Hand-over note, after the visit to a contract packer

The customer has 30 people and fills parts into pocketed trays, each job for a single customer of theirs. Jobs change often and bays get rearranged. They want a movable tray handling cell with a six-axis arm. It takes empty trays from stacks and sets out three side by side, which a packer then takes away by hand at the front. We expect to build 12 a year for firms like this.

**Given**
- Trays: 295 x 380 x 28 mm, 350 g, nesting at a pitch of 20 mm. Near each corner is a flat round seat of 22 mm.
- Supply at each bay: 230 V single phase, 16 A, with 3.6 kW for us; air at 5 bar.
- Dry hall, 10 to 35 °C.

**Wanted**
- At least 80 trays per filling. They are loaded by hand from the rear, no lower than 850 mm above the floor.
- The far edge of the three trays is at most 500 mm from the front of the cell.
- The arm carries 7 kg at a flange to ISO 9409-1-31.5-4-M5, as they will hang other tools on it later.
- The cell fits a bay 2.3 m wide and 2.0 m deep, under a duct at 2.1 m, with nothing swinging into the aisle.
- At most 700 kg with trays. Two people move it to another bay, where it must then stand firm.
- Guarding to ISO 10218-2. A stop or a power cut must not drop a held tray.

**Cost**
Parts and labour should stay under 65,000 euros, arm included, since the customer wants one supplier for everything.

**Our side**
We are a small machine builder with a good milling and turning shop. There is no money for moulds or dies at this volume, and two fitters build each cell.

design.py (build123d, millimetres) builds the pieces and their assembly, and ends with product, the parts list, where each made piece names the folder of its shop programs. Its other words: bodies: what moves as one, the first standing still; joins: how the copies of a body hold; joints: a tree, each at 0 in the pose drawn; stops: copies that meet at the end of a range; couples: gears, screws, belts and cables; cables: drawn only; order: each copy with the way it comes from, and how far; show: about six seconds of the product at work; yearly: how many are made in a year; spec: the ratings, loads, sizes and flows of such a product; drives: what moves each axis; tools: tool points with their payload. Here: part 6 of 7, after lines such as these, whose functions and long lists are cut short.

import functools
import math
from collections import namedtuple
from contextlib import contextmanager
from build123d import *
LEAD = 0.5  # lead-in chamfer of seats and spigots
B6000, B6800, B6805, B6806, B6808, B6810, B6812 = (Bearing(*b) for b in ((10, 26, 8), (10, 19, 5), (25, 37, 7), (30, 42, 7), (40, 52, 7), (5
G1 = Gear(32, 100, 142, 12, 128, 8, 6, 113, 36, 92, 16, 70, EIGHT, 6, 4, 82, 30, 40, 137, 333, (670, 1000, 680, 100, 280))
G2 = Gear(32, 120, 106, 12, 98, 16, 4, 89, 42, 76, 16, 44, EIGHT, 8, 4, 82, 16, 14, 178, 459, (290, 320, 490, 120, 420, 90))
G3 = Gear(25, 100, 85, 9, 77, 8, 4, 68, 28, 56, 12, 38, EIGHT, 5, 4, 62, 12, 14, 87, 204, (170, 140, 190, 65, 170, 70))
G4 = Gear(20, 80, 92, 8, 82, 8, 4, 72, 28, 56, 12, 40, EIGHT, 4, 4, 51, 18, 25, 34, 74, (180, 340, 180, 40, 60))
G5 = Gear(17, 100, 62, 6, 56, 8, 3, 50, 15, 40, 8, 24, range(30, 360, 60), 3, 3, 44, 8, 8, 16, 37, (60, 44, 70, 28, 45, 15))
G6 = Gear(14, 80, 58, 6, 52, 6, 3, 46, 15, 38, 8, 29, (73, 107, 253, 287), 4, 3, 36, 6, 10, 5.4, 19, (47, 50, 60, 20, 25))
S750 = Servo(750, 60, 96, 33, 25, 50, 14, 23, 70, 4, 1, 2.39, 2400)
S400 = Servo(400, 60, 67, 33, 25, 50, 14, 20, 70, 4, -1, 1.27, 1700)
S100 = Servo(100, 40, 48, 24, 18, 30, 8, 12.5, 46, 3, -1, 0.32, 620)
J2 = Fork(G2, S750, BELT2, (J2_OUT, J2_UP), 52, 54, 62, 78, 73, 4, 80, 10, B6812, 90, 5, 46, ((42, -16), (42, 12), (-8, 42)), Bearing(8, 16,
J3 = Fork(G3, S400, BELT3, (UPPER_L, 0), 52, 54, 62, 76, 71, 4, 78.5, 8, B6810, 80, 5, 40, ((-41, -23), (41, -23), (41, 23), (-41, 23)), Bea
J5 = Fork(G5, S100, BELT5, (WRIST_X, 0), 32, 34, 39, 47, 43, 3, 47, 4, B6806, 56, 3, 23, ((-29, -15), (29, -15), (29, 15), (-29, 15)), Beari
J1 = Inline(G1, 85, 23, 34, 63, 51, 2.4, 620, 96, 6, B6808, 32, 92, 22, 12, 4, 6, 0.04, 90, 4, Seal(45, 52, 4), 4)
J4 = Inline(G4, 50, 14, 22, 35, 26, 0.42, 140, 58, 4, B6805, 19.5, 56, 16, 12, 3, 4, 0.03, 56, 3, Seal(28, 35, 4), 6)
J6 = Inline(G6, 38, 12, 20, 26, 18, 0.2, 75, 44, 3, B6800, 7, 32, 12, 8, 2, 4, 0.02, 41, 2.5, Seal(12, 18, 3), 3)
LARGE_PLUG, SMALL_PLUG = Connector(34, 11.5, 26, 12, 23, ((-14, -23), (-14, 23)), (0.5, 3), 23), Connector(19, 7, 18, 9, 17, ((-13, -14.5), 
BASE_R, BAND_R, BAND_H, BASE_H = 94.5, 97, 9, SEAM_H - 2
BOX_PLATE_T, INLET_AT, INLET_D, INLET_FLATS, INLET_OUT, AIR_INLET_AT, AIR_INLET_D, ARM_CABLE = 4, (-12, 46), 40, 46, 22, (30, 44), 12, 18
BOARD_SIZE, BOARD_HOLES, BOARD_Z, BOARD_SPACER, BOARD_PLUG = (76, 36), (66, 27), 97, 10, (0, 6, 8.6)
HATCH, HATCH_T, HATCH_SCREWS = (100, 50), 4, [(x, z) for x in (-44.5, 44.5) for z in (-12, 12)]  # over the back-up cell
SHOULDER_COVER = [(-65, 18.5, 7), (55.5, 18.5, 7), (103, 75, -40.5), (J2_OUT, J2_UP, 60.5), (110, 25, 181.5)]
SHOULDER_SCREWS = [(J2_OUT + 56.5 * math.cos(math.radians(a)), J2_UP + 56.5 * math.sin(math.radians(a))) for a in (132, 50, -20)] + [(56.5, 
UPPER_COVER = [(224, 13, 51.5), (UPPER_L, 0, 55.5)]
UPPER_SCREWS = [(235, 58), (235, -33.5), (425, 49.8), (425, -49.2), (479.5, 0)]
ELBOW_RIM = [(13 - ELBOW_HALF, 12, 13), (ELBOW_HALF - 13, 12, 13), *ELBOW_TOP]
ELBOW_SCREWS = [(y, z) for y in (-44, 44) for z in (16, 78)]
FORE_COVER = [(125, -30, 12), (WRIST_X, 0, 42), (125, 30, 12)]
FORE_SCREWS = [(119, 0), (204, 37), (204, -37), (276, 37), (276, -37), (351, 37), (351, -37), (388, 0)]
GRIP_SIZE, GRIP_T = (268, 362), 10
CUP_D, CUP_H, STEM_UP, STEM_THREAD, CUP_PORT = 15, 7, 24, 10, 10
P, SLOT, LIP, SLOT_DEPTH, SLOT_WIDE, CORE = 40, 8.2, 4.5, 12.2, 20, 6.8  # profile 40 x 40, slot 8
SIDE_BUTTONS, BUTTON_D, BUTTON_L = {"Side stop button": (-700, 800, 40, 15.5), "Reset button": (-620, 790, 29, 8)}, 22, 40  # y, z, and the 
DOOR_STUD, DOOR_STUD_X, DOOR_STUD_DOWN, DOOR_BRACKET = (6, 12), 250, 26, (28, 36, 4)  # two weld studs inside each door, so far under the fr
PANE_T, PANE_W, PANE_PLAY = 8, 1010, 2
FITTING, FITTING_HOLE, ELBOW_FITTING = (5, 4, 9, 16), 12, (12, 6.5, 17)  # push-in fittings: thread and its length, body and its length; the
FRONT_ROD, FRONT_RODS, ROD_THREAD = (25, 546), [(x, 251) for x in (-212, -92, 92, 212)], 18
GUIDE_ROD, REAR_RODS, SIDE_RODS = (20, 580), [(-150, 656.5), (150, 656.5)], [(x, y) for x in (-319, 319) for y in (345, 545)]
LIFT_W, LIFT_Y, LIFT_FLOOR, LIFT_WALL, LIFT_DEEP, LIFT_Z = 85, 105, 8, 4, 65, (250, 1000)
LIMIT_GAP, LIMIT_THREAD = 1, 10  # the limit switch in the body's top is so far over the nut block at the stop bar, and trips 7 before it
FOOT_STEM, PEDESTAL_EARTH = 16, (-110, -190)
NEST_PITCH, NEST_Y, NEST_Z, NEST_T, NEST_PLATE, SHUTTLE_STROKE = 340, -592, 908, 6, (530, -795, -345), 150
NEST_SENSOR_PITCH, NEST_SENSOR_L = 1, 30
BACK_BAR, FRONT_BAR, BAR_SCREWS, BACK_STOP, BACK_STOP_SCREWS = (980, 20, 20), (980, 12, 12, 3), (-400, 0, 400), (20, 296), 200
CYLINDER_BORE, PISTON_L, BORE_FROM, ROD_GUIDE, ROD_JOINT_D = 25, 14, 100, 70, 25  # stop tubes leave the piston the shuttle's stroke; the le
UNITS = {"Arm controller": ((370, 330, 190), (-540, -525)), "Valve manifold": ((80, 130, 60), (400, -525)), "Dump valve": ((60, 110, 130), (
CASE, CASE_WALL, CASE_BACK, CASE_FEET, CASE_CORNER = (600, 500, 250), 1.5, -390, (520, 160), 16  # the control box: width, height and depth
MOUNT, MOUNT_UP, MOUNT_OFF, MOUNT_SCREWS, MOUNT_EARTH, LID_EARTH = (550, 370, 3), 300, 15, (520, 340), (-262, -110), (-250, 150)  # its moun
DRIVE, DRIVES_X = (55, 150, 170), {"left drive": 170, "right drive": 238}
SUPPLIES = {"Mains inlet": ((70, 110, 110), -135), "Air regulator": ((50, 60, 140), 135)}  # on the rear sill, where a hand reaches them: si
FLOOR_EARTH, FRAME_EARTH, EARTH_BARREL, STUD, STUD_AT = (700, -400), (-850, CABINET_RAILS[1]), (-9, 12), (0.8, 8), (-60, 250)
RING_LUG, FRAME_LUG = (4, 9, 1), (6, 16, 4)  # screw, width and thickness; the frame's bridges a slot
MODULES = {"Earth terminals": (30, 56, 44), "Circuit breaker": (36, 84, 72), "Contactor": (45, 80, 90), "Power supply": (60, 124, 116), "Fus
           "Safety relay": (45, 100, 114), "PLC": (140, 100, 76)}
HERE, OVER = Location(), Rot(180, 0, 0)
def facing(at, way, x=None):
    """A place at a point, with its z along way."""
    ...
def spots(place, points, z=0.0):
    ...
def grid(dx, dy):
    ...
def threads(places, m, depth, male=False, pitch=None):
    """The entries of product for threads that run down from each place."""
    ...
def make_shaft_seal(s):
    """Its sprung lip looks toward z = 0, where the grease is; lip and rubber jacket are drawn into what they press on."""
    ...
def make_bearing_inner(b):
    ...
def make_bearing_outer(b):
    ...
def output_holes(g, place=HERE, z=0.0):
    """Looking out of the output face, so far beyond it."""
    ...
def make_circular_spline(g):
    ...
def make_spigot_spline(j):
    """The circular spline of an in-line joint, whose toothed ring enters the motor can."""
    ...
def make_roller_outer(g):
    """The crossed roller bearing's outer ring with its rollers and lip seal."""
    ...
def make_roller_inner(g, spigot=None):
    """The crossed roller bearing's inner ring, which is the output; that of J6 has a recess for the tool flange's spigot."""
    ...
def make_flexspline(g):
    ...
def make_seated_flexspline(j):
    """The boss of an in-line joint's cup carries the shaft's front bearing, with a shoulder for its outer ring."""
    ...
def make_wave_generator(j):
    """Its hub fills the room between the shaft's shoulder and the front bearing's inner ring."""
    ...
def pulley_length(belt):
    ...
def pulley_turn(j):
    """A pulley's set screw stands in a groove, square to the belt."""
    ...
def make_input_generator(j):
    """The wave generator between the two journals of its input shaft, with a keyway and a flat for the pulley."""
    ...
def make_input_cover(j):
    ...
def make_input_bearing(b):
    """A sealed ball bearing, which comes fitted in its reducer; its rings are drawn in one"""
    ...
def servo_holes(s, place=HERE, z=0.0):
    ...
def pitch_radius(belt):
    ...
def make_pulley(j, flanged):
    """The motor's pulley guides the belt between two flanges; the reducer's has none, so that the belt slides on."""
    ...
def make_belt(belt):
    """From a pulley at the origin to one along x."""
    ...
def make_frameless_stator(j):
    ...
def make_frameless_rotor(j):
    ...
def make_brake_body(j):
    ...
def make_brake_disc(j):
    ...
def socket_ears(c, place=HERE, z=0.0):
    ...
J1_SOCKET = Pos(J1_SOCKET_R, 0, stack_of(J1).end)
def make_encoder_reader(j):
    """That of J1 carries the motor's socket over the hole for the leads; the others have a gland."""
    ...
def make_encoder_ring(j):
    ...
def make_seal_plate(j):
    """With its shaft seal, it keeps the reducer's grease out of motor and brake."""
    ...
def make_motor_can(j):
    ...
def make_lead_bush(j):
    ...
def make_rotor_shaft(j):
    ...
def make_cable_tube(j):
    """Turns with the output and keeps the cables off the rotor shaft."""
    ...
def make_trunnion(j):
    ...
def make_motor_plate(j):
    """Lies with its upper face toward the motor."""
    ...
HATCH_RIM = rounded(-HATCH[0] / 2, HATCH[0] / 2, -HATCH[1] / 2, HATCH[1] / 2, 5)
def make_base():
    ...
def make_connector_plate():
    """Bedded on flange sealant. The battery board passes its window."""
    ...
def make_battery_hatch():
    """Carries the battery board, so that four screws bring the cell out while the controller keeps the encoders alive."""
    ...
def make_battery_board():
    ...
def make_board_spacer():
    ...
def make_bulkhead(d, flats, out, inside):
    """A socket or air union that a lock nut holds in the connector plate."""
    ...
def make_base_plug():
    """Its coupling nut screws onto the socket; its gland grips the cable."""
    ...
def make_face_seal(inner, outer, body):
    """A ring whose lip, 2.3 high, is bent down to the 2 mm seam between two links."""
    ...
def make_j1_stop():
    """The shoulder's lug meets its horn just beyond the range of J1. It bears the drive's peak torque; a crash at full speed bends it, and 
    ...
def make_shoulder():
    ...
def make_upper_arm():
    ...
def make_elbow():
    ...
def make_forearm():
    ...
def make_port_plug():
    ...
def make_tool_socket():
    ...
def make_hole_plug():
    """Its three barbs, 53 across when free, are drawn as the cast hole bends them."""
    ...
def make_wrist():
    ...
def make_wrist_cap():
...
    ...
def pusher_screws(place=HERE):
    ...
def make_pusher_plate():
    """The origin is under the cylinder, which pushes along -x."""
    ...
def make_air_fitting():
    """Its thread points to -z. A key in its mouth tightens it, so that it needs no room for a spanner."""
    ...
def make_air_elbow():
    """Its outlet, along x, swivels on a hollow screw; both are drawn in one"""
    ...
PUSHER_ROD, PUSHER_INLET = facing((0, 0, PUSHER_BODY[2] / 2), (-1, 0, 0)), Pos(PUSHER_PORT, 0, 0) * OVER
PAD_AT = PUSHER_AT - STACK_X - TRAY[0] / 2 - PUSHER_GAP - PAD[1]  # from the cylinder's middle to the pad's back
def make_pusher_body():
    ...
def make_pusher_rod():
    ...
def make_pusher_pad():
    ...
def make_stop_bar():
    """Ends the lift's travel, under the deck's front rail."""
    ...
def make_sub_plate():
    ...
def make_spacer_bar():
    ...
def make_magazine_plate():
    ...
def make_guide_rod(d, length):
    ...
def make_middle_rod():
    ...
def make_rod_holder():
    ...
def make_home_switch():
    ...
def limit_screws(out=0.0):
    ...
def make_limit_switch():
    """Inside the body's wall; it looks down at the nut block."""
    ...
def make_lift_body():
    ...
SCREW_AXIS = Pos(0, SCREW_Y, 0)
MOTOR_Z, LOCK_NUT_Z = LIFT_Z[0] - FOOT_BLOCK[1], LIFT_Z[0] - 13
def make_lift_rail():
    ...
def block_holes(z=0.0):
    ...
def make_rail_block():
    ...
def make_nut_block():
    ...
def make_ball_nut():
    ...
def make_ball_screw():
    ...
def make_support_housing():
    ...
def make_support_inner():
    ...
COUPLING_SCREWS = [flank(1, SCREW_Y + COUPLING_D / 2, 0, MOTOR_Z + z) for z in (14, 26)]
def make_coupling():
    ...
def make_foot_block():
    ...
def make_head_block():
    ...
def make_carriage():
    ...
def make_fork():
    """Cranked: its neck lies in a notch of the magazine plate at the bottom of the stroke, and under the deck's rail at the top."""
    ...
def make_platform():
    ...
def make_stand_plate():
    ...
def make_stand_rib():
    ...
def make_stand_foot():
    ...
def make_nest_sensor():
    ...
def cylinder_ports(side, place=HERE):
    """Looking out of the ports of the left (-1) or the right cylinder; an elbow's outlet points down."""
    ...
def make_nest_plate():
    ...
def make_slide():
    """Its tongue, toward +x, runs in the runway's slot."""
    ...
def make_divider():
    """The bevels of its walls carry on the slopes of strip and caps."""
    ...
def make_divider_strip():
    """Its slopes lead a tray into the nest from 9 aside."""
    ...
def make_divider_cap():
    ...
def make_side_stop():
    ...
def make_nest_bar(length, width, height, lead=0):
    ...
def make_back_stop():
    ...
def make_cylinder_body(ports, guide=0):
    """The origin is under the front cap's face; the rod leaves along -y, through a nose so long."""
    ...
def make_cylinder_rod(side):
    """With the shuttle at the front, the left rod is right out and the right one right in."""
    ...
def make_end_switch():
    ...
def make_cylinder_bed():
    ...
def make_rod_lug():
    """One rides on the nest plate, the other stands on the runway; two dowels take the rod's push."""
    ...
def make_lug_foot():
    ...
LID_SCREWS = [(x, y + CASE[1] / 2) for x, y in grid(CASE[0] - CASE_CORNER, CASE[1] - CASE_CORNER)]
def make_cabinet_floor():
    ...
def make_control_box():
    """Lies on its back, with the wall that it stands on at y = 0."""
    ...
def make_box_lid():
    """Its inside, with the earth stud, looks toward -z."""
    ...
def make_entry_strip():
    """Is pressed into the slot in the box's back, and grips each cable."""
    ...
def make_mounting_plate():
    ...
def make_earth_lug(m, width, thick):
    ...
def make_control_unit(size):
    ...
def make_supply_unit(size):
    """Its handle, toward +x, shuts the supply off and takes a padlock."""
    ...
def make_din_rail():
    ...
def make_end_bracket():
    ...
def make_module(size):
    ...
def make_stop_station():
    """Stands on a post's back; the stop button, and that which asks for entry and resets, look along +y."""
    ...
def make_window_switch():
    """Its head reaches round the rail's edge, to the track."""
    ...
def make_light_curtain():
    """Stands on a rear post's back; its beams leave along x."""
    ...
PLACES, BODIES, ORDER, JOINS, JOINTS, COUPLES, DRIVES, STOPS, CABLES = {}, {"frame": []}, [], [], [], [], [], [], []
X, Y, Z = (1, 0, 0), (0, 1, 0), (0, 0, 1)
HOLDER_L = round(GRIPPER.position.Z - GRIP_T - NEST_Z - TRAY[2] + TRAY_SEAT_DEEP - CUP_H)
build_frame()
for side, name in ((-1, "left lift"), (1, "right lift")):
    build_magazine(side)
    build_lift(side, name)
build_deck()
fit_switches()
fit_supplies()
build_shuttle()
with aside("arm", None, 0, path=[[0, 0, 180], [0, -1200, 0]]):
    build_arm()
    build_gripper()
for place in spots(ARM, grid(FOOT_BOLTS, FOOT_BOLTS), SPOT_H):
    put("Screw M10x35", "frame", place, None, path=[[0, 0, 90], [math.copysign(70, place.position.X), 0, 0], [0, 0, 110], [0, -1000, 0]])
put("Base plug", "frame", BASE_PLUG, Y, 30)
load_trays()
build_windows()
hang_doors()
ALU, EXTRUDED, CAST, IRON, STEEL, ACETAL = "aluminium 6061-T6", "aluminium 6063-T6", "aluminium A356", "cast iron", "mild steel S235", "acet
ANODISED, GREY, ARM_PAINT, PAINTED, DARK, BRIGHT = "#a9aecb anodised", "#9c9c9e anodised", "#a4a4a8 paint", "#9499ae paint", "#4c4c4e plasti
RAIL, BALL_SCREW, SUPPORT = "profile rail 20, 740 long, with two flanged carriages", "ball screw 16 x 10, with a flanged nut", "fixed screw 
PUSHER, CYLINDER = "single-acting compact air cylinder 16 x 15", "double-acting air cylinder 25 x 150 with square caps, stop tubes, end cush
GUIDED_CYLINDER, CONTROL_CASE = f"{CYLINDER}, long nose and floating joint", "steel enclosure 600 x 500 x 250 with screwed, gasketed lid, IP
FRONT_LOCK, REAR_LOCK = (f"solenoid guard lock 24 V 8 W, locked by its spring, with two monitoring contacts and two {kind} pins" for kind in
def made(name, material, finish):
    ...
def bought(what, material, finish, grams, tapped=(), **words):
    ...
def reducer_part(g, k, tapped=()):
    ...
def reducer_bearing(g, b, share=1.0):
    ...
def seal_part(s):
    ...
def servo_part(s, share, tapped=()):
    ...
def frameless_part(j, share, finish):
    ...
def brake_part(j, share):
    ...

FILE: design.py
def encoder_part(j, share, tapped=()):
    return bought(f"hollow magnetic encoder {j.brake_d}, absolute 19 bit with turn count, 5 V bus", "aluminium", DARK, share * 0.0016 * j.brake_d**2 * j.encoder_l, tapped)


def connector_part(c, kind):
    return bought(f"keyed power {kind}, 12 crimp contacts of 600 V {c.amps} A", "PA6 V0", "white plastic", 0.0012 * c.width * c.height * c.length)


def pulley_part(j, kind):
    b = j.belt
    tapped = threads([pulley_turn(j) * facing((pitch_radius(b) - b.land - b.depth, 0, pulley_length(b) / 2), X)], b.set_screw[0], pitch_radius(b) - b.land - b.depth - j.servo.shaft / 2)
    return bought(f"timing pulley {b.pitch}GT, {b.teeth} teeth, {b.width} mm belt, {kind}, bore {j.servo.shaft} with keyway", "aluminium", "aluminium", 0.0065 * pitch_radius(b) ** 2 * pulley_length(b), tapped)


def belt_part(b):
    length = 2 * b.centres + b.teeth * b.pitch
    return bought(f"timing belt {b.pitch}GT, {b.width} wide, endless, {length} long", "rubber", "black rubber", 0.00075 * length * b.width * b.pitch, flexible=True)


def bearing_ring(number, b):
    return bought(f"sealed thin ball bearing {number}, {b.bore} x {b.od} x {b.width}", "bearing steel", BRIGHT, 0.0017 * (b.od**2 - b.bore**2) * b.width)


PIECES = {
    "Front post": made("Front post", EXTRUDED, ANODISED),
    "Rear post": made("Rear post", EXTRUDED, ANODISED),
    "Middle post": made("Middle post", EXTRUDED, ANODISED),
    "Door post": made("Door post", EXTRUDED, ANODISED),
    "Roof side rail": made("Roof side rail", EXTRUDED, ANODISED),
    "Bottom side rail": made("Bottom side rail", EXTRUDED, ANODISED),
    "Table side rail": made("Table side rail", EXTRUDED, ANODISED),
    "Deck side rail": made("Deck side rail", EXTRUDED, ANODISED),
    "Magazine side rail": made("Magazine side rail", EXTRUDED, ANODISED),
    "Runway": made("Runway", EXTRUDED, ANODISED),
    "Cross rail": made("Cross rail", EXTRUDED, ANODISED),
    "Sill rail": made("Sill rail", EXTRUDED, ANODISED),
    "Front rail": made("Front rail", EXTRUDED, ANODISED),
    "Table rail": made("Table rail", EXTRUDED, ANODISED),
    "Lower front side panel": made("Lower front side panel", "PC", "#8a8fa3 plastic"),
    "Upper front side panel": made("Upper front side panel", "PC", "clear"),
    "Bottom rear side panel": made("Bottom rear side panel", "PC", "#8a8fa3 plastic"),
    "Lower rear side panel": made("Lower rear side panel", "PC", "#8a8fa3 plastic"),
    "Upper rear side panel": made("Upper rear side panel", "PC", "clear"),
    "Side door": made("Side door", "steel DC01", "#9499ae paint"),
    "Middle door": made("Middle door", "steel DC01", "#9499ae paint"),
    "Front track": made("Front track", EXTRUDED, "#5c5c5c anodised"),
    "Rear track": made("Rear track", EXTRUDED, "#5c5c5c anodised"),
    "Front pane": made("Front pane", "PC", "clear"),
    "Rear pane": made("Rear pane", "PC", "clear"),
    "Track stop": bought("rubber end stop for sliding panes", "rubber", "black rubber", 2),
    "Track end plate": made("Track end plate", STEEL, "zinc steel"),
    "Pull": bought("flush pull 60 x 116", "PA6", "#b0b0ae plastic", 40, threads([p * OVER for p in pull_screws(z=0.5 - PANE_T)], 3, PANE_T)),
    "Pull back": bought("back frame of a flush pull 60 x 116", "PA6", DARK, 12),
    "Gusset": bought("die-cast gusset 44 for profile 40", "aluminium A380", "#606060 paint", 55),
    "Switch magnet": bought("coded magnet 8 x 5 of a safety switch", "neodymium magnet", "nickel", 2),
    "Door switch": bought("fail-safe inductive switch 24 V, two channels, range 4", "PBT", DARK, 40),
    "Earth stud": bought("earthing weld stud M4 x 8, flange 13", "mild steel", "copper", 1, threads([Pos(0, 0, STUD[1])], 4, STUD[1] - STUD[0], male=True)),
    "Door stud": bought("weld stud M6 x 12, flange 13", "mild steel", "copper", 3, threads([Pos(0, 0, DOOR_STUD[1])], DOOR_STUD[0], DOOR_STUD[1] - STUD[0], male=True)),
    "Door bracket": bought("steel angle bracket 31 x 36 x 4 for profile 40, two holes for M6", "mild steel", "zinc steel", 53),
    "Slot nut M4": bought("hammer nut for profile 40, slot 8, M4, steel", "mild steel", "zinc steel", 5.4, threads([Pos(0, 0, 2.2)], 4, 7.2)),
    "Slot nut M6": bought("hammer nut for profile 40, slot 8, M6, steel", "mild steel", "zinc steel", 4.6, threads([Pos(0, 0, 2.2)], 6, 7.2)),
    "Slot block M8": bought("sliding block for profile 40, slot 8, M8, steel", "mild steel", "zinc steel", 16, threads([HERE], 8, 6.5)),
    "Anti-twist key": bought("anti-twist key for butt joints of profile 40, slot 8, steel", "mild steel", "zinc steel", 24),
    "Castor fork": bought("swivel castor 75, stud M8, 200 kg", "mild steel", "zinc steel", 380, threads([Pos(0, 0, 11)], 8, 11, male=True)),
    "Castor wheel": bought("swivel castor 75, stud M8, 200 kg", "PA6", "#a5a5a3 plastic", 140),
    "Braked castor fork": bought("swivel castor 75 with brake, stud M8, 200 kg", "mild steel", "zinc steel", 380, threads([Pos(0, 0, 11)], 8, 11, male=True)),
    "Braked castor wheel": bought("swivel castor 75 with brake, stud M8, 200 kg", "PA6", "#a5a5a3 plastic", 140),
    "Pedestal foot": made("Pedestal foot", STEEL, PAINTED),
    "Pedestal column": made("Pedestal column", STEEL, PAINTED),
    "Pedestal top": made("Pedestal top", STEEL, PAINTED),
    "Levelling foot": bought("levelling foot 100 with two anchor holes, M16 x 150", "mild steel", "zinc steel", 720, threads([Pos(0, 0, STEM_TOP)], FOOT_STEM, 140, male=True)),
    "Sub-plate": made("Sub-plate", ALU, ANODISED),
    "Spacer bar": made("Spacer bar", ALU, ANODISED),
    "Magazine plate": made("Magazine plate", ALU, ANODISED),
    "Stand foot": made("Stand foot", ALU, ANODISED),
    "Stand plate": made("Stand plate", ALU, ANODISED),
    "Stand rib": made("Stand rib", ALU, ANODISED),
    "Foot block": made("Foot block", ALU, ANODISED),
    "Nut block": made("Nut block", ALU, ANODISED),
    "Platform": made("Platform", ALU, ANODISED),
    "Stop bar": made("Stop bar", ALU, ANODISED),
    "Deck": made("Deck", ALU, ANODISED),
    "Deck clamp": made("Deck clamp", ALU, ANODISED),
    "Fence": made("Fence", ALU, ANODISED),
    "Pusher plate": made("Pusher plate", ALU, ANODISED),
    "Nest plate": made("Nest plate", ALU, ANODISED),
    "Divider": made("Divider", ALU, ANODISED),
    "Cylinder bed": made("Cylinder bed", ALU, ANODISED),
    "Rod lug": made("Rod lug", ALU, ANODISED),
    "Lug foot": made("Lug foot", ALU, ANODISED),
    "Adapter": made("Adapter", ALU, ANODISED),
    "Standoff": made("Standoff", ALU, ANODISED),
    "Gripper plate": made("Gripper plate", ALU, ANODISED),
    "Carriage": made("Carriage", STEEL, "zinc steel"),
    "Fork": made("Fork", STEEL, "zinc steel"),
    "Front rod": made("Front rod", ALU, "#c87330 anodised"),
    "Guide rod": made("Guide rod", "aluminium 7075-T6", "#707074 anodised"),
    "Middle rod": made("Middle rod", ALU, GREY),
    "Rod holder": made("Rod holder", ALU, "#77777a anodised"),
    "Lift body": made("Lift body", EXTRUDED, GREY),
    "Head block": made("Head block", ALU, GREY),
    "Lift rail": bought(RAIL, "bearing steel", BRIGHT, 1650),
    "Rail block": bought(RAIL, "bearing steel", BRIGHT, 400, threads(block_holes(), 6, 10)),
    "Ball screw": bought(BALL_SCREW, "alloy steel", BRIGHT, 1150, threads([SCREW_AXIS * Pos(0, 0, LOCK_NUT_Z + 2)], 12, 8, True, 1)),
    "Ball nut": bought(BALL_SCREW, "alloy steel", BRIGHT, 230),
    "Spindle support": bought(SUPPORT, "alloy steel", "blackened steel", 190),
    "Spindle support rings": bought(SUPPORT, "bearing steel", BRIGHT, 70),
    "Spindle lock nut": bought("self-locking shaft nut M12x1, 17 across flats", "alloy steel", "blackened steel", 5, threads([Pos(0, 0, 4.5)], 12, 4.5, pitch=1)),
    "Coupling": bought("disc coupling 30 for set screws, bores 14 with keyway and 12, 6 N m", "aluminium", "aluminium", 40, threads(COUPLING_SCREWS, 4, 8)),
    "Home switch": bought("inductive switch 24 V, range 5", "PBT", DARK, 15),
    "Limit switch": bought("inductive switch 24 V, factor 1, flush, range 8 on aluminium, break contact", "PBT", DARK, 15, threads(limit_screws(-LIFT_WALL), 3, LIMIT_THREAD)),
    "Tray sensor": bought("retro-reflective light barrier 24 V", "ABS", "#9a9c9c plastic", 35, threads([OVER], 4, SENSOR_THREAD)),
    "Reflector": bought("reflector in a housing", "ABS", DARK, 25, threads([OVER], 4, SENSOR_THREAD)),
    "Pusher cylinder": bought(PUSHER, "aluminium", "black paint", 55, threads(pusher_screws(), 3, 7) + threads([PUSHER_INLET], FITTING[0], FITTING[1] + LEAD)),
    "Pusher rod": bought(PUSHER, "stainless steel", BRIGHT, 14, threads([Pos(0, 0, PAD_AT + 8)], 4, 8, male=True)),
    "Pusher pad": made("Pusher pad", ACETAL, "black plastic"),
    "Slide": made("Slide", ACETAL, "black plastic"),
    "Divider cap": made("Divider cap", ACETAL, "#4a4a55 plastic"),
    "Divider strip": made("Divider strip", ALU, GREY),
    "Back bar": made("Back bar", ALU, GREY),
    "Front bar": made("Front bar", ALU, GREY),
    "Back stop": made("Back stop", ALU, GREY),
    "Side stop": made("Side stop", ALU, ANODISED),
    "Nest sensor": bought("diffuse light sensor M8x1, 24 V, range 30", "stainless steel", BRIGHT, 12, threads([HERE], 8, NEST_T, True, NEST_SENSOR_PITCH)),
    "Left shuttle cylinder": bought(GUIDED_CYLINDER, "aluminium", "aluminium", 610, threads(cylinder_ports(-1), FITTING[0], FITTING[1] + LEAD)),
    "Left shuttle cylinder rod": bought(GUIDED_CYLINDER, "stainless steel", BRIGHT, 400, threads([HERE], 8, 12, male=True)),
    "Right shuttle cylinder": bought(CYLINDER, "aluminium", "aluminium", 480, threads(cylinder_ports(1), FITTING[0], FITTING[1] + LEAD)),
    "Right shuttle cylinder rod": bought(CYLINDER, "stainless steel", BRIGHT, 200, threads([HERE], 8, 12, male=True)),
    "Air fitting": bought("push-in fitting M5 with hexagon socket and sealing ring, tube 4", "brass", "nickel", 4, threads([HERE], *FITTING[:2], male=True)),
    "Air elbow": bought("swivelling push-in elbow M5 with hexagon socket and sealing ring, tube 4", "brass", "nickel", 6, threads([HERE], *FITTING[:2], male=True)),
    "Shuttle end switch": bought("magnetic cylinder switch 24 V", "PBT", DARK, 6),
    "Cabinet floor": made("Cabinet floor", STEEL, "zinc steel"),
    "Control box": bought(CONTROL_CASE, "mild steel", "light grey paint", 10000, threads(spots(Pos(0, MOUNT_UP, MOUNT_OFF), grid(*MOUNT_SCREWS)) + spots(HERE, LID_SCREWS, CASE[2]), 6, 12)),
    "Control box lid": bought(CONTROL_CASE, "mild steel", "light grey paint", 3500, threads([Pos(*LID_EARTH, -STUD[0])], 4, STUD[1] - STUD[0], male=True)),
    "Cable entry": bought("multiple cable grommet with strain relief, 51 ways", "rubber", "black rubber", 95),
    "Mounting plate": made("Mounting plate", STEEL, "zinc steel"),
    "Earth lug": bought("earth ring lug M4 with toothed lock washer, 2.5 mm2", "copper", "zinc steel", 2),
    "Frame earth lug": bought("earth lug for profile 40, M6, with teeth that cut the anodising, 2.5 mm2", "mild steel", "zinc steel", 7),
    "DIN rail": bought("mounting rail 35 x 7.5, 400 long", "mild steel", "zinc steel", 130),
    "End bracket": bought("end bracket for mounting rail 35", "PA6", "light grey plastic", 7),
    "Earth terminals": bought("earth terminal block, 12 ways, 2.5 mm2", "PC", "light grey plastic", 70),
    "Fuse module": bought("electronic fuse 24 V, four channels of 2 A", "PC", "light grey plastic", 90),
    "Circuit breaker": bought("circuit breaker with residual-current trip, 230 V, 2 poles, 16 A, 30 mA", "PC", "light grey plastic", 240),
    "Contactor": bought("contactor 230 V 18 A, coil 24 V, mirror contacts", "PC", "light grey plastic", 380),
    "Power supply": bought("power supply 230 V to 24 V 10 A, 240 W", "PC", "light grey plastic", 950),
    "Safety relay": bought("configurable safety relay 24 V, twelve two-channel inputs, six safe outputs with delay, monitored reset", "PC", "light grey plastic", 340),
    "PLC": bought("programmable controller 24 V, 24 inputs, 16 outputs", "PC", "light grey plastic", 520),
    "Arm controller": bought("robot controller 230 V 3 kW, six servo amplifiers, brake outputs, safe torque off, separate control supply", "mild steel", "#3c3f45 paint", 14000),
    "Lift drive": bought("servo drive 230 V 400 W, 8.5 A peak, brake output, safe torque off, 24 V control supply, encoder battery", "PC", DARK, 1000),
    "Mains inlet": bought("appliance inlet 230 V 16 A with lockable main switch, line filter and cable glands", "PC", "light grey plastic", 600),
    "Air regulator": bought("air filter and regulator G1/4, 5 bar, with coupling and a lockable shut-off valve that vents", "aluminium", "aluminium", 420),
    "Valve manifold": bought("valve manifold 24 V, one 5/3 valve with vented centre and two 3/2 valves, with throttles and a pressure switch", "aluminium", "aluminium", 620),
    "Dump valve": bought("safety exhaust valve G1/4, 24 V, two monitored channels, vents without power, soft start", "aluminium", "aluminium", 1300),
    "Ejector": bought("vacuum ejector 5 bar, 24 V, normally open, with filter, blow-off valve and vacuum switch", "PA6", DARK, 190),
    "Emergency stop": bought("slim emergency stop station for profile 40, two break contacts, with a reset button, 24 V", "PC", "red plastic", 240),
    "Side stop button": bought("low emergency stop button 22, head 40, two break contacts, 24 V", "PC", "red plastic", 40, threads([HERE], BUTTON_D, 20, True, 1.5)),
    "Reset button": bought("flush push button 22, one make contact, 24 V", "PC", "blue plastic", 25, threads([HERE], BUTTON_D, 20, True, 1.5)),
    "Button nut": bought("lock nut M22x1.5, 27 across flats", "PA6", DARK, 3, threads([Pos(0, 0, 5)], BUTTON_D, 5, pitch=1.5)),
    "Window switch": bought("coded magnetic safety switch 24 V, two channels, range 30", "PBT", DARK, 45),
    "Front guard lock": bought(FRONT_LOCK, "zinc", DARK, 380),
    "Front lock bolt": bought(FRONT_LOCK, "stainless steel", BRIGHT, 60),
    "Rear guard lock": bought(REAR_LOCK, "zinc", DARK, 380),
    "Rear lock bolt": bought(REAR_LOCK, "stainless steel", BRIGHT, 42),
    "Light curtain": bought("safety light curtain 24 V, field 750, 14 mm beams, sender or receiver", "aluminium", "#d8b020 paint", 1000),
    "Tray": bought("antistatic stacking tray 295 x 380", "PS", "#879799 plastic", 350, prop=True),
    "Base": made("Base", IRON, ARM_PAINT),
    "Shoulder": made("Shoulder", IRON, ARM_PAINT),
    "Upper arm": made("Upper arm", CAST, ARM_PAINT),
    "Elbow": made("Elbow", CAST, ARM_PAINT),
    "Forearm": made("Forearm", CAST, ARM_PAINT),
    "Wrist": made("Wrist", ALU, ARM_PAINT),
    "Wrist cap": made("Wrist cap", ALU, ARM_PAINT),
    "Tool flange": made("Tool flange", "steel C45", "nickel"),
    "Shoulder belt cover": made("Shoulder belt cover", "PA12", ARM_PAINT),
    "Shoulder cable cover": made("Shoulder cable cover", "PA12", ARM_PAINT),
    "Shoulder gasket": made("Shoulder gasket", "foam", "black rubber"),
    "Upper arm belt cover": made("Upper arm belt cover", "PA12", ARM_PAINT),
    "Upper arm cable cover": made("Upper arm cable cover", "PA12", ARM_PAINT),
    "Upper arm gasket": made("Upper arm gasket", "foam", "black rubber"),
    "Forearm belt cover": made("Forearm belt cover", "PA12", ARM_PAINT),
    "Forearm cable cover": made("Forearm cable cover", "PA12", ARM_PAINT),
    "Forearm gasket": made("Forearm gasket", "foam", "black rubber"),
    "Elbow gasket": made("Elbow gasket", "foam", "black rubber"),
    "Saddle seal": made("Saddle seal", "foam", "black rubber"),
    "Saddle cover": made("Saddle cover", "PA12", ARM_PAINT),
    "Elbow cover": made("Elbow cover", "PA12", ARM_PAINT),
    "Connector plate": made("Connector plate", ALU, ARM_PAINT),
    "Battery hatch": made("Battery hatch", "PA12", ARM_PAINT),
    "Hatch gasket": made("Hatch gasket", "foam", "black rubber"),
    "Battery board": made("Battery board", "FR4", "green"),
    "Board spacer": bought("hexagon spacer M3 x 10, tapped through", "brass", "brass", 1.2, threads([Pos(0, 0, BOARD_SPACER)], 3, BOARD_SPACER)),
    "Base socket": bought("keyed circular socket M40, 250 V, 12 poles of 20 A, 48 of 5 A, earthed shell", "zinc", "nickel", 170, threads([HERE], INLET_D, BOX_PLATE_T + 14, True, 1.5) + threads([Pos(0, 0, INLET_OUT)], INLET_D, 16, True, 1.5)),
    "Base plug": bought("keyed circular plug M40, 60 poles, with coupling nut and cable gland 18", "zinc", "nickel", 220, threads([HERE], INLET_D, 12, pitch=1.5)),
    "Air inlet": bought("push-in bulkhead union M12, tube 4", "brass", "nickel", 16, threads([HERE], AIR_INLET_D, BOX_PLATE_T + 12, male=True, pitch=1)),
    "J1 stop": made("J1 stop", "structural steel S355", "zinc steel"),
    "J1 seal": bought("axial lip seal 177 x 191, nitrile", "rubber NBR", "black rubber", 5),
    "J4 seal": bought("axial lip seal 74 x 92, nitrile", "rubber NBR", "black rubber", 14),
    "Port plug": bought("screw plug M5 with sealing ring", "brass", "blackened steel", 1.5, threads([HERE], 5, 4.5, male=True)),
    "Tool socket": bought("keyed flange socket, 10 poles, 24 V", "zinc", "nickel", 35),
    "Hole plug": bought("barbed hole plug for bores of 49 to 51", "TPE", "#b4b4b6 plastic", 8),
    "Gauge plug": bought("push-in sealing plug for a bore of 8", "TPE", "#b4b4b6 plastic", 0.4),
    "J1 circular spline": reducer_part(G1, 0),
    "J1 crossed roller outer": reducer_part(G1, 1),
    "J1 crossed roller inner": reducer_part(G1, 2, threads(output_holes(G1), G1.out_m, G1.out_thick - 1)),
    "J1 flexspline": reducer_part(G1, 3),
    "J1 wave generator": reducer_part(G1, 4),
    "J1 front bearing inner": reducer_bearing(G1, J1.bearing, 0.4),
    "J1 front bearing outer": reducer_bearing(G1, J1.bearing, 0.6),
    "J1 motor can": made("J1 motor can", ALU, "aluminium"),
    "J1 rotor shaft": made("J1 rotor shaft", "alloy steel 42CrMo4", BRIGHT),
    "J1 seal plate": made("J1 seal plate", ALU, "aluminium"),
    "J1 shaft seal": seal_part(J1.seal),
    "J1 motor stator": frameless_part(J1, 0.75, "copper"),
    "J1 motor rotor": frameless_part(J1, 0.25, BRIGHT),
    "J1 brake": brake_part(J1, 0.9),
    "J1 brake disc": brake_part(J1, 0.1),
    "J1 encoder": encoder_part(J1, 0.85, threads(socket_ears(LARGE_PLUG, J1_SOCKET), 3, 8)),
    "J1 encoder ring": encoder_part(J1, 0.15),
    "J1 lead bush": bought(f"rubber sleeve for a {J1.lead} mm cable", "rubber NBR", "black rubber", 0.2),
    "J1 cable tube": made("J1 cable tube", "PA12", "white plastic"),
    "J2 circular spline": reducer_part(G2, 0),
    "J2 crossed roller outer": reducer_part(G2, 1),
    "J2 crossed roller inner": reducer_part(G2, 2, threads(output_holes(G2), G2.out_m, G2.out_thick - 1)),
    "J2 flexspline": reducer_part(G2, 3),
    "J2 wave generator": reducer_part(G2, 4),
    "J2 input cover": reducer_part(G2, 5),
    "J2 tip bearing": reducer_bearing(G2, J2.tip_bearing),
    "J2 cover bearing": reducer_bearing(G2, J2.cover_bearing),
    "J2 trunnion": made("J2 trunnion", "steel C45", "blackened steel"),
    "J2 motor plate": made("J2 motor plate", STEEL, "zinc steel"),
    "J2 pulley": pulley_part(J2, "two flanges"),
    "J2 input pulley": pulley_part(J2, "no flanges"),
    "J2 belt": belt_part(J2.belt),
    "J3 circular spline": reducer_part(G3, 0),
    "J3 crossed roller outer": reducer_part(G3, 1),
    "J3 crossed roller inner": reducer_part(G3, 2, threads(output_holes(G3), G3.out_m, G3.out_thick - 1)),
    "J3 flexspline": reducer_part(G3, 3),
    "J3 wave generator": reducer_part(G3, 4),
    "J3 input cover": reducer_part(G3, 5),
    "J3 tip bearing": reducer_bearing(G3, J3.tip_bearing),
    "J3 cover bearing": reducer_bearing(G3, J3.cover_bearing),
    "J3 trunnion": made("J3 trunnion", "steel C45", "blackened steel"),
    "J3 motor plate": made("J3 motor plate", STEEL, "zinc steel"),
    "J3 pulley": pulley_part(J3, "two flanges"),
    "J3 input pulley": pulley_part(J3, "no flanges"),
    "J3 belt": belt_part(J3.belt),
    "J4 circular spline": reducer_part(G4, 0),
    "J4 crossed roller outer": reducer_part(G4, 1),
    "J4 crossed roller inner": reducer_part(G4, 2, threads(output_holes(G4), G4.out_m, G4.out_thick - 1)),
    "J4 flexspline": reducer_part(G4, 3),
    "J4 wave generator": reducer_part(G4, 4),
    "J4 front bearing inner": reducer_bearing(G4, J4.bearing, 0.4),
    "J4 front bearing outer": reducer_bearing(G4, J4.bearing, 0.6),
    "J4 motor can": made("J4 motor can", ALU, "aluminium"),
    "J4 rotor shaft": made("J4 rotor shaft", "alloy steel 42CrMo4", BRIGHT),
    "J4 seal plate": made("J4 seal plate", ALU, "aluminium"),
    "J4 shaft seal": seal_part(J4.seal),
    "J4 motor stator": frameless_part(J4, 0.75, "copper"),
    "J4 motor rotor": frameless_part(J4, 0.25, BRIGHT),
    "J4 brake": brake_part(J4, 0.9),
    "J4 brake disc": brake_part(J4, 0.1),
    "J4 encoder": encoder_part(J4, 0.85),
    "J4 encoder ring": encoder_part(J4, 0.15),
    "J4 lead bush": bought(f"rubber sleeve for a {J4.lead} mm cable", "rubber NBR", "black rubber", 0.2),
    "J4 cable tube": made("J4 cable tube", "PA12", "white plastic"),
    "J5 circular spline": reducer_part(G5, 0),
    "J5 crossed roller outer": reducer_part(G5, 1),
    "J5 crossed roller inner": reducer_part(G5, 2, threads(output_holes(G5), G5.out_m, G5.out_thick - 1)),
    "J5 flexspline": reducer_part(G5, 3),
    "J5 wave generator": reducer_part(G5, 4),
    "J5 input cover": reducer_part(G5, 5),
    "J5 tip bearing": reducer_bearing(G5, J5.tip_bearing),
    "J5 cover bearing": reducer_bearing(G5, J5.cover_bearing),
    "J5 trunnion": made("J5 trunnion", "steel C45", "blackened steel"),
    "J5 motor plate": made("J5 motor plate", STEEL, "zinc steel"),
    "J5 pulley": pulley_part(J5, "two flanges"),
    "J5 input pulley": pulley_part(J5, "no flanges"),
    "J5 belt": belt_part(J5.belt),
    "J6 circular spline": reducer_part(G6, 0),
    "J6 crossed roller outer": reducer_part(G6, 1),
    "J6 crossed roller inner": reducer_part(G6, 2, threads(output_holes(G6), G6.out_m, G6.out_thick - 1)),
    "J6 flexspline": reducer_part(G6, 3),
    "J6 wave generator": reducer_part(G6, 4),
    "J6 front bearing inner": reducer_bearing(G6, J6.bearing, 0.4),
    "J6 front bearing outer": reducer_bearing(G6, J6.bearing, 0.6),
    "J6 motor can": made("J6 motor can", ALU, "aluminium"),
    "J6 rotor shaft": made("J6 rotor shaft", "alloy steel 42CrMo4", BRIGHT),
    "J6 seal plate": made("J6 seal plate", ALU, "aluminium"),
    "J6 shaft seal": seal_part(J6.seal),
    "J6 motor stator": frameless_part(J6, 0.75, "copper"),
    "J6 motor rotor": frameless_part(J6, 0.25, BRIGHT),
    "J6 brake": brake_part(J6, 0.9),
    "J6 brake disc": brake_part(J6, 0.1),
    "J6 encoder": encoder_part(J6, 0.85),
    "J6 encoder ring": encoder_part(J6, 0.15),
    "J6 lead bush": bought(f"rubber sleeve for a {J6.lead} mm cable", "rubber NBR", "black rubber", 0.2),
    "Large motor socket": connector_part(LARGE_PLUG, "socket with latch and screw foot"),
    "Large motor plug": connector_part(LARGE_PLUG, "plug"),
    "Small motor socket": connector_part(SMALL_PLUG, "socket with latch and screw foot"),
    "Small motor plug": connector_part(SMALL_PLUG, "plug"),
    "Servo 750 W stator": servo_part(S750, 0.52, threads(servo_holes(S750), S750.m, 2 * S750.m)),
    "Servo 750 W rotor": servo_part(S750, 0.2),
    "Servo 750 W brake": servo_part(S750, 0.22),
    "Servo 750 W encoder": servo_part(S750, 0.06),
    "Servo 400 W stator": servo_part(S400, 0.52, threads(servo_holes(S400), S400.m, 2 * S400.m)),
    "Servo 400 W rotor": servo_part(S400, 0.2),
    "Servo 400 W brake": servo_part(S400, 0.22),
    "Servo 400 W encoder": servo_part(S400, 0.06),
    "Servo 100 W stator": servo_part(S100, 0.52, threads(servo_holes(S100), S100.m, 2 * S100.m)),
    "Servo 100 W rotor": servo_part(S100, 0.2),
    "Servo 100 W brake": servo_part(S100, 0.22),
    "Servo 100 W encoder": servo_part(S100, 0.06),
    "Bearing 6000 inner": {"bought": "BEARING 6000"},
    "Bearing 6000 outer": {"bought": "BEARING 6000"},
    "Bearing 6800 inner": {"bought": "BEARING 6800"},
    "Bearing 6800 outer": {"bought": "BEARING 6800"},
    "Bearing 6805 inner": {"bought": "BEARING 6805"},
    "Bearing 6805 outer": {"bought": "BEARING 6805"},
    "Bearing 6806 inner": bearing_ring(6806, B6806),
    "Bearing 6806 outer": bearing_ring(6806, B6806),
    "Bearing 6808 inner": bearing_ring(6808, B6808),
    "Bearing 6808 outer": bearing_ring(6808, B6808),
    "Bearing 6810 inner": bearing_ring(6810, B6810),
    "Bearing 6810 outer": bearing_ring(6810, B6810),
    "Bearing 6812 inner": bearing_ring(6812, B6812),
    "Bearing 6812 outer": bearing_ring(6812, B6812),
    "Grommet": bought("rubber grommet for a hole 12 x 10, bore 9", "rubber NBR", "black rubber", 0.7),
    "Hose sleeve": bought("hard-drawn stainless capillary tube 5 h9 x 0.4, 89 long, ends rounded", "stainless steel 304", BRIGHT, 4),
    "Vacuum distributor": bought("vacuum distributor block with a swivel inlet and six ports, tube 4", "PA6", DARK, 30),
    "Cup holder": bought("sprung cup holder M10, side port, with a flow valve that shuts off an uncovered cup", "brass", "blackened steel", 45, threads([HERE], STEM_THREAD, GRIP_T + 10, male=True) + threads([Pos(0, 0, HOLDER_L)], 5, 6)),
    "Suction cup": bought("vacuum cup 15, M5, nitrile", "rubber NBR", "black rubber", 2, threads([HERE], 5, 5, male=True)),
    "Socket nut": bought("lock nut M40x1.5, 46 across flats", "brass", "nickel", 24, threads([Pos(0, 0, 5)], INLET_D, 5, pitch=1.5)),
    "Union nut": bought("lock nut M12x1, 15 across flats", "brass", "nickel", 3, threads([Pos(0, 0, 5)], AIR_INLET_D, 5, pitch=1)),
    "Nut M4": {"bought": "ISO4032 M4", "finish": "zinc steel"},
    "Nut M6": {"bought": "ISO4032 M6", "finish": "zinc steel"},
    "Nut M16": {"bought": "ISO4035 M16", "finish": "zinc steel"},
    "Nut M10": {"bought": "ISO4035 M10", "finish": "blackened steel"},
    "Dowel 4x12": {"bought": "ISO2338 4x12"},
    "Dowel 3x8": {"bought": "ISO2338 3x8"},
    "Dowel 8x20": {"bought": "ISO2338 8x20"},
    "Dowel 5x14": {"bought": "ISO2338 5x14"},
    "Parallel key 2x6": bought("parallel key DIN6885 A 2 x 2 x 6, steel C45", "steel C45", BRIGHT, 0.2),
    "Parallel key 5x10": bought("parallel key DIN6885 A 5 x 5 x 10, steel C45", "steel C45", BRIGHT, 1.8),
}
STANDARDS = {"Screw": "ISO4762", "Button screw": "ISO7380", "Sunk screw": "ISO10642", "Set screw": "ISO4026"}
for name in PLACES:
    kind, _, size = name.rpartition(" ")
    if kind in STANDARDS:
        PIECES[name] = {"bought": f"{STANDARDS[kind]} {size}", "finish": "blackened steel" if kind == "Screw" else "zinc steel"}


def copies(name, piece):
    return [place * piece for place in PLACES[name]]


if __name__ == "__main__":
    assembly = Compound(children=[
        *copies("Front post", make_member(*MEMBERS["Front post"])),  # Front post
        *copies("Rear post", make_member(*MEMBERS["Rear post"])),  # Rear post
        *copies("Middle post", make_member(*MEMBERS["Middle post"])),  # Middle post
        *copies("Door post", make_member(*MEMBERS["Door post"])),  # Door post
        *copies("Roof side rail", make_member(*MEMBERS["Roof side rail"])),  # Roof side rail
        *copies("Bottom side rail", make_member(*MEMBERS["Bottom side rail"])),  # Bottom side rail
        *copies("Table side rail", make_member(*MEMBERS["Table side rail"])),  # Table side rail
        *copies("Deck side rail", make_member(*MEMBERS["Deck side rail"])),  # Deck side rail
        *copies("Magazine side rail", make_member(*MEMBERS["Magazine side rail"])),  # Magazine side rail
        *copies("Runway", make_member(*MEMBERS["Runway"])),  # Runway
        *copies("Cross rail", make_member(*MEMBERS["Cross rail"])),  # Cross rail
        *copies("Sill rail", make_member(*MEMBERS["Sill rail"])),  # Sill rail
        *copies("Front rail", make_member(*MEMBERS["Front rail"])),  # Front rail
        *copies("Table rail", make_member(*MEMBERS["Table rail"])),  # Table rail
        *copies("Lower front side panel", make_side_panel(*PANELS["Lower front side panel"], SIDE_BUTTONS.values())),  # Lower front side panel
        *copies("Upper front side panel", make_side_panel(*PANELS["Upper front side panel"])),  # Upper front side panel
        *copies("Bottom rear side panel", make_side_panel(*PANELS["Bottom rear side panel"])),  # Bottom rear side panel
        *copies("Lower rear side panel", make_side_panel(*PANELS["Lower rear side panel"])),  # Lower rear side panel
        *copies("Upper rear side panel", make_side_panel(*PANELS["Upper rear side panel"])),  # Upper rear side panel
        *copies("Side door", make_door(DOORS["Side door"])),  # Side door
        *copies("Middle door", make_door(DOORS["Middle door"])),  # Middle door
        *copies("Front track", make_track(False)),  # Front track
        *copies("Rear track", make_track(True)),  # Rear track
        *copies("Front pane", make_pane(False)),  # Front pane
        *copies("Rear pane", make_pane(True)),  # Rear pane
        *copies("Track stop", make_track_stop()),  # Track stop
        *copies("Track end plate", make_track_end_plate()),  # Track end plate
        *copies("Pull", make_pull()),  # Pull
        *copies("Pull back", make_pull_back()),  # Pull back
        *copies("Gusset", make_gusset()),  # Gusset
        *copies("Switch magnet", make_switch_magnet()),  # Switch magnet
        *copies("Door switch", make_door_switch()),  # Door switch
        *copies("Earth stud", make_earth_stud()),  # Earth stud
        *copies("Door stud", make_weld_stud(*DOOR_STUD)),  # Door stud
        *copies("Door bracket", make_door_bracket()),  # Door bracket

        *copies("Slot nut M4", make_slot_nut(4)),  # Slot nut M4
        *copies("Slot nut M6", make_slot_nut(6)),  # Slot nut M6
        *copies("Slot block M8", make_slot_block()),  # Slot block M8
        *copies("Anti-twist key", make_twist_key()),  # Anti-twist key
        *copies("Castor fork", make_castor_fork(False)),  # Castor fork
        *copies("Castor wheel", make_castor_wheel()),  # Castor wheel
        *copies("Braked castor fork", make_castor_fork(True)),  # Braked castor fork
        *copies("Braked castor wheel", make_castor_wheel()),  # Braked castor wheel
        *copies("Pedestal foot", make_pedestal_foot()),  # Pedestal foot
        *copies("Pedestal column", make_pedestal_column()),  # Pedestal column
        *copies("Pedestal top", make_pedestal_top()),  # Pedestal top
        *copies("Levelling foot", make_levelling_foot()),  # Levelling foot
        *copies("Sub-plate", make_sub_plate()),  # Sub-plate
        *copies("Spacer bar", make_spacer_bar()),  # Spacer bar
        *copies("Magazine plate", make_magazine_plate()),  # Magazine plate
        *copies("Stand foot", make_stand_foot()),  # Stand foot
        *copies("Stand plate", make_stand_plate()),  # Stand plate
        *copies("Stand rib", make_stand_rib()),  # Stand rib
        *copies("Foot block", make_foot_block()),  # Foot block
        *copies("Nut block", make_nut_block()),  # Nut block
        *copies("Platform", make_platform()),  # Platform
        *copies("Stop bar", make_stop_bar()),  # Stop bar
        *copies("Deck", make_deck()),  # Deck
        *copies("Deck clamp", make_deck_clamp()),  # Deck clamp
        *copies("Fence", make_fence()),  # Fence
        *copies("Pusher plate", make_pusher_plate()),  # Pusher plate
        *copies("Nest plate", make_nest_plate()),  # Nest plate
        *copies("Divider", make_divider()),  # Divider
        *copies("Cylinder bed", make_cylinder_bed()),  # Cylinder bed
        *copies("Rod lug", make_rod_lug()),  # Rod lug
        *copies("Lug foot", make_lug_foot()),  # Lug foot
        *copies("Adapter", make_adapter()),  # Adapter
        *copies("Standoff", make_standoff()),  # Standoff
        *copies("Gripper plate", make_gripper_plate()),  # Gripper plate
        *copies("Carriage", make_carriage()),  # Carriage
        *copies("Fork", make_fork()),  # Fork
        *copies("Front rod", make_guide_rod(*FRONT_ROD)),  # Front rod
        *copies("Guide rod", make_guide_rod(*GUIDE_ROD)),  # Guide rod
        *copies("Middle rod", make_middle_rod()),  # Middle rod
        *copies("Rod holder", make_rod_holder()),  # Rod holder
        *copies("Lift body", make_lift_body()),  # Lift body
        *copies("Head block", make_head_block()),  # Head block
        *copies("Lift rail", make_lift_rail()),  # Lift rail
        *copies("Rail block", make_rail_block()),  # Rail block
        *copies("Ball screw", make_ball_screw()),  # Ball screw
        *copies("Ball nut", make_ball_nut()),  # Ball nut
        *copies("Spindle support", make_support_housing()),  # Spindle support
        *copies("Spindle support rings", make_support_inner()),  # Spindle support rings
        *copies("Spindle lock nut", make_nut(12, 17, 4.5)),  # Spindle lock nut
        *copies("Coupling", make_coupling()),  # Coupling
        *copies("Home switch", make_home_switch()),  # Home switch
        *copies("Limit switch", make_limit_switch()),  # Limit switch
        *copies("Tray sensor", make_sensor()),  # Tray sensor
        *copies("Reflector", make_sensor()),  # Reflector
        *copies("Pusher cylinder", make_pusher_body()),  # Pusher cylinder
        *copies("Pusher rod", make_pusher_rod()),  # Pusher rod
        *copies("Pusher pad", make_pusher_pad()),  # Pusher pad
        *copies("Slide", make_slide()),  # Slide
        *copies("Divider cap", make_divider_cap()),  # Divider cap
        *copies("Divider strip", make_divider_strip()),  # Divider strip
        *copies("Back bar", make_nest_bar(*BACK_BAR)),  # Back bar
        *copies("Front bar", make_nest_bar(*FRONT_BAR)),  # Front bar
        *copies("Back stop", make_back_stop()),  # Back stop
        *copies("Side stop", make_side_stop()),  # Side stop
        *copies("Nest sensor", make_nest_sensor()),  # Nest sensor
        *copies("Left shuttle cylinder", make_cylinder_body(cylinder_ports(-1), ROD_GUIDE)),  # Left shuttle cylinder
        *copies("Left shuttle cylinder rod", make_cylinder_rod(-1)),  # Left shuttle cylinder rod
        *copies("Right shuttle cylinder", make_cylinder_body(cylinder_ports(1))),  # Right shuttle cylinder
        *copies("Right shuttle cylinder rod", make_cylinder_rod(1)),  # Right shuttle cylinder rod
        *copies("Air fitting", make_air_fitting()),  # Air fitting
        *copies("Air elbow", make_air_elbow()),  # Air elbow
        *copies("Shuttle end switch", make_end_switch()),  # Shuttle end switch
        *copies("Cabinet floor", make_cabinet_floor()),  # Cabinet floor
        *copies("Control box", make_control_box()),  # Control box
        *copies("Control box lid", make_box_lid()),  # Control box lid
        *copies("Cable entry", make_entry_strip()),  # Cable entry
        *copies("Mounting plate", make_mounting_plate()),  # Mounting plate
        *copies("Earth lug", make_earth_lug(*RING_LUG)),  # Earth lug
        *copies("Frame earth lug", make_earth_lug(*FRAME_LUG)),  # Frame earth lug
        *copies("DIN rail", make_din_rail()),  # DIN rail
        *copies("End bracket", make_end_bracket()),  # End bracket
        *copies("Earth terminals", make_module(MODULES["Earth terminals"])),  # Earth terminals
        *copies("Fuse module", make_module(MODULES["Fuse module"])),  # Fuse module
        *copies("Circuit breaker", make_module(MODULES["Circuit breaker"])),  # Circuit breaker
        *copies("Contactor", make_module(MODULES["Contactor"])),  # Contactor
        *copies("Power supply", make_module(MODULES["Power supply"])),  # Power supply
        *copies("Safety relay", make_module(MODULES["Safety relay"])),  # Safety relay
        *copies("PLC", make_module(MODULES["PLC"])),  # PLC
        *copies("Arm controller", make_control_unit(UNITS["Arm controller"][0])),  # Arm controller
        *copies("Lift drive", make_control_unit(DRIVE)),  # Lift drive
        *copies("Mains inlet", make_supply_unit(SUPPLIES["Mains inlet"][0])),  # Mains inlet
        *copies("Air regulator", make_supply_unit(SUPPLIES["Air regulator"][0])),  # Air regulator
        *copies("Valve manifold", make_control_unit(UNITS["Valve manifold"][0])),  # Valve manifold
        *copies("Dump valve", make_control_unit(UNITS["Dump valve"][0])),  # Dump valve
        *copies("Ejector", make_control_unit(UNITS["Ejector"][0])),  # Ejector
        *copies("Emergency stop", make_stop_station()),  # Emergency stop
        *copies("Side stop button", make_panel_button(*SIDE_BUTTONS["Side stop button"][2:])),  # Side stop button
        *copies("Reset button", make_panel_button(*SIDE_BUTTONS["Reset button"][2:])),  # Reset button
        *copies("Button nut", make_nut(BUTTON_D, 27)),  # Button nut
        *copies("Window switch", make_window_switch()),  # Window switch
        *copies("Front guard lock", make_guard_lock()),  # Front guard lock
        *copies("Front lock bolt", make_lock_bolt(P)),  # Front lock bolt
        *copies("Rear guard lock", make_guard_lock()),  # Rear guard lock
        *copies("Rear lock bolt", make_lock_bolt(0)),  # Rear lock bolt
        *copies("Light curtain", make_light_curtain()),  # Light curtain
        *copies("Tray", make_tray()),  # Tray
        *copies("Base", make_base()),  # Base
        *copies("Shoulder", make_shoulder()),  # Shoulder
        *copies("Upper arm", make_upper_arm()),  # Upper arm
        *copies("Elbow", make_elbow()),  # Elbow
        *copies("Forearm", make_forearm()),  # Forearm
        *copies("Wrist", make_wrist()),  # Wrist
        *copies("Wrist cap", make_wrist_cap()),  # Wrist cap
        *copies("Tool flange", make_tool_flange()),  # Tool flange
        *copies("Shoulder belt cover", make_shoulder_belt_cover()),  # Shoulder belt cover
        *copies("Shoulder cable cover", make_shoulder_cable_cover()),  # Shoulder cable cover
        *copies("Shoulder gasket", make_gasket(SHOULDER_COVER, SHOULDER_SCREWS)),  # Shoulder gasket
        *copies("Upper arm belt cover", make_upper_belt_cover()),  # Upper arm belt cover
        *copies("Upper arm cable cover", make_upper_cable_cover()),  # Upper arm cable cover
        *copies("Upper arm gasket", make_gasket(UPPER_COVER, UPPER_SCREWS)),  # Upper arm gasket
        *copies("Forearm belt cover", make_forearm_belt_cover()),  # Forearm belt cover
        *copies("Forearm cable cover", make_forearm_cable_cover()),  # Forearm cable cover
        *copies("Forearm gasket", make_gasket(FORE_COVER, FORE_SCREWS)),  # Forearm gasket
        *copies("Elbow gasket", make_gasket(ELBOW_RIM, ELBOW_SCREWS)),  # Elbow gasket
        *copies("Saddle seal", make_saddle_seal()),  # Saddle seal
        *copies("Saddle cover", make_saddle_cover()),  # Saddle cover
        *copies("Elbow cover", make_elbow_cover()),  # Elbow cover
        *copies("Connector plate", make_connector_plate()),  # Connector plate
        *copies("Battery hatch", make_battery_hatch()),  # Battery hatch
        *copies("Hatch gasket", make_gasket(HATCH_RIM, HATCH_SCREWS)),  # Hatch gasket
        *copies("Battery board", make_battery_board()),  # Battery board
        *copies("Board spacer", make_board_spacer()),  # Board spacer
        *copies("Base socket", make_bulkhead(INLET_D, INLET_FLATS, INLET_OUT, 14)),  # Base socket
        *copies("Base plug", make_base_plug()),  # Base plug
        *copies("Air inlet", make_bulkhead(AIR_INLET_D, 16, 14, 12)),  # Air inlet
        *copies("J1 stop", make_j1_stop()),  # J1 stop
        *copies("J1 seal", make_face_seal(2 * BASE_R - 12, 2 * BASE_R + 2, 0)),  # J1 seal
        *copies("J4 seal", make_face_seal(G4.body + 2, G4.od + 0.2, 4)),  # J4 seal
        *copies("Port plug", make_port_plug()),  # Port plug
        *copies("Tool socket", make_tool_socket()),  # Tool socket
        *copies("Hole plug", make_hole_plug()),  # Hole plug
        *copies("Gauge plug", make_gauge_plug()),  # Gauge plug
        *copies("J1 circular spline", make_spigot_spline(J1)),  # J1 circular spline
        *copies("J1 crossed roller outer", make_roller_outer(G1)),  # J1 crossed roller outer
        *copies("J1 crossed roller inner", make_roller_inner(G1)),  # J1 crossed roller inner
        *copies("J1 flexspline", make_seated_flexspline(J1)),  # J1 flexspline
        *copies("J1 wave generator", make_wave_generator(J1)),  # J1 wave generator
        *copies("J1 front bearing inner", make_bearing_inner(J1.bearing)),  # J1 front bearing inner
        *copies("J1 front bearing outer", make_bearing_outer(J1.bearing)),  # J1 front bearing outer
        *copies("J1 motor can", make_motor_can(J1)),  # J1 motor can
        *copies("J1 rotor shaft", make_rotor_shaft(J1)),  # J1 rotor shaft
        *copies("J1 seal plate", make_seal_plate(J1)),  # J1 seal plate
        *copies("J1 shaft seal", make_shaft_seal(J1.seal)),  # J1 shaft seal
        *copies("J1 motor stator", make_frameless_stator(J1)),  # J1 motor stator
        *copies("J1 motor rotor", make_frameless_rotor(J1)),  # J1 motor rotor
        *copies("J1 brake", make_brake_body(J1)),  # J1 brake
        *copies("J1 brake disc", make_brake_disc(J1)),  # J1 brake disc
        *copies("J1 encoder", make_encoder_reader(J1)),  # J1 encoder
        *copies("J1 encoder ring", make_encoder_ring(J1)),  # J1 encoder ring
        *copies("J1 lead bush", make_lead_bush(J1)),  # J1 lead bush
        *copies("J1 cable tube", make_cable_tube(J1)),  # J1 cable tube
        *copies("J2 circular spline", make_circular_spline(G2)),  # J2 circular spline
        *copies("J2 crossed roller outer", make_roller_outer(G2)),  # J2 crossed roller outer
        *copies("J2 crossed roller inner", make_roller_inner(G2)),  # J2 crossed roller inner
        *copies("J2 flexspline", make_flexspline(G2)),  # J2 flexspline
        *copies("J2 wave generator", make_input_generator(J2)),  # J2 wave generator
        *copies("J2 input cover", make_input_cover(J2)),  # J2 input cover
        *copies("J2 tip bearing", make_input_bearing(J2.tip_bearing)),  # J2 tip bearing
        *copies("J2 cover bearing", make_input_bearing(J2.cover_bearing)),  # J2 cover bearing
        *copies("J2 trunnion", make_trunnion(J2)),  # J2 trunnion
        *copies("J2 motor plate", make_motor_plate(J2)),  # J2 motor plate
        *copies("J2 pulley", make_pulley(J2, True)),  # J2 pulley
        *copies("J2 input pulley", make_pulley(J2, False)),  # J2 input pulley
        *copies("J2 belt", make_belt(J2.belt)),  # J2 belt
        *copies("J3 circular spline", make_circular_spline(G3)),  # J3 circular spline
        *copies("J3 crossed roller outer", make_roller_outer(G3)),  # J3 crossed roller outer
        *copies("J3 crossed roller inner", make_roller_inner(G3)),  # J3 crossed roller inner
        *copies("J3 flexspline", make_flexspline(G3)),  # J3 flexspline
        *copies("J3 wave generator", make_input_generator(J3)),  # J3 wave generator
        *copies("J3 input cover", make_input_cover(J3)),  # J3 input cover
        *copies("J3 tip bearing", make_input_bearing(J3.tip_bearing)),  # J3 tip bearing
        *copies("J3 cover bearing", make_input_bearing(J3.cover_bearing)),  # J3 cover bearing
        *copies("J3 trunnion", make_trunnion(J3)),  # J3 trunnion
        *copies("J3 motor plate", make_motor_plate(J3)),  # J3 motor plate
        *copies("J3 pulley", make_pulley(J3, True)),  # J3 pulley
        *copies("J3 input pulley", make_pulley(J3, False)),  # J3 input pulley
        *copies("J3 belt", make_belt(J3.belt)),  # J3 belt
        *copies("J4 circular spline", make_spigot_spline(J4)),  # J4 circular spline
        *copies("J4 crossed roller outer", make_roller_outer(G4)),  # J4 crossed roller outer
        *copies("J4 crossed roller inner", make_roller_inner(G4)),  # J4 crossed roller inner
        *copies("J4 flexspline", make_seated_flexspline(J4)),  # J4 flexspline
        *copies("J4 wave generator", make_wave_generator(J4)),  # J4 wave generator
        *copies("J4 front bearing inner", make_bearing_inner(J4.bearing)),  # J4 front bearing inner
        *copies("J4 front bearing outer", make_bearing_outer(J4.bearing)),  # J4 front bearing outer
        *copies("J4 motor can", make_motor_can(J4)),  # J4 motor can
        *copies("J4 rotor shaft", make_rotor_shaft(J4)),  # J4 rotor shaft
        *copies("J4 seal plate", make_seal_plate(J4)),  # J4 seal plate
        *copies("J4 shaft seal", make_shaft_seal(J4.seal)),  # J4 shaft seal
        *copies("J4 motor stator", make_frameless_stator(J4)),  # J4 motor stator
        *copies("J4 motor rotor", make_frameless_rotor(J4)),  # J4 motor rotor
        *copies("J4 brake", make_brake_body(J4)),  # J4 brake
        *copies("J4 brake disc", make_brake_disc(J4)),  # J4 brake disc
        *copies("J4 encoder", make_encoder_reader(J4)),  # J4 encoder
        *copies("J4 encoder ring", make_encoder_ring(J4)),  # J4 encoder ring
        *copies("J4 lead bush", make_lead_bush(J4)),  # J4 lead bush
        *copies("J4 cable tube", make_cable_tube(J4)),  # J4 cable tube
        *copies("J5 circular spline", make_circular_spline(G5)),  # J5 circular spline
        *copies("J5 crossed roller outer", make_roller_outer(G5)),  # J5 crossed roller outer
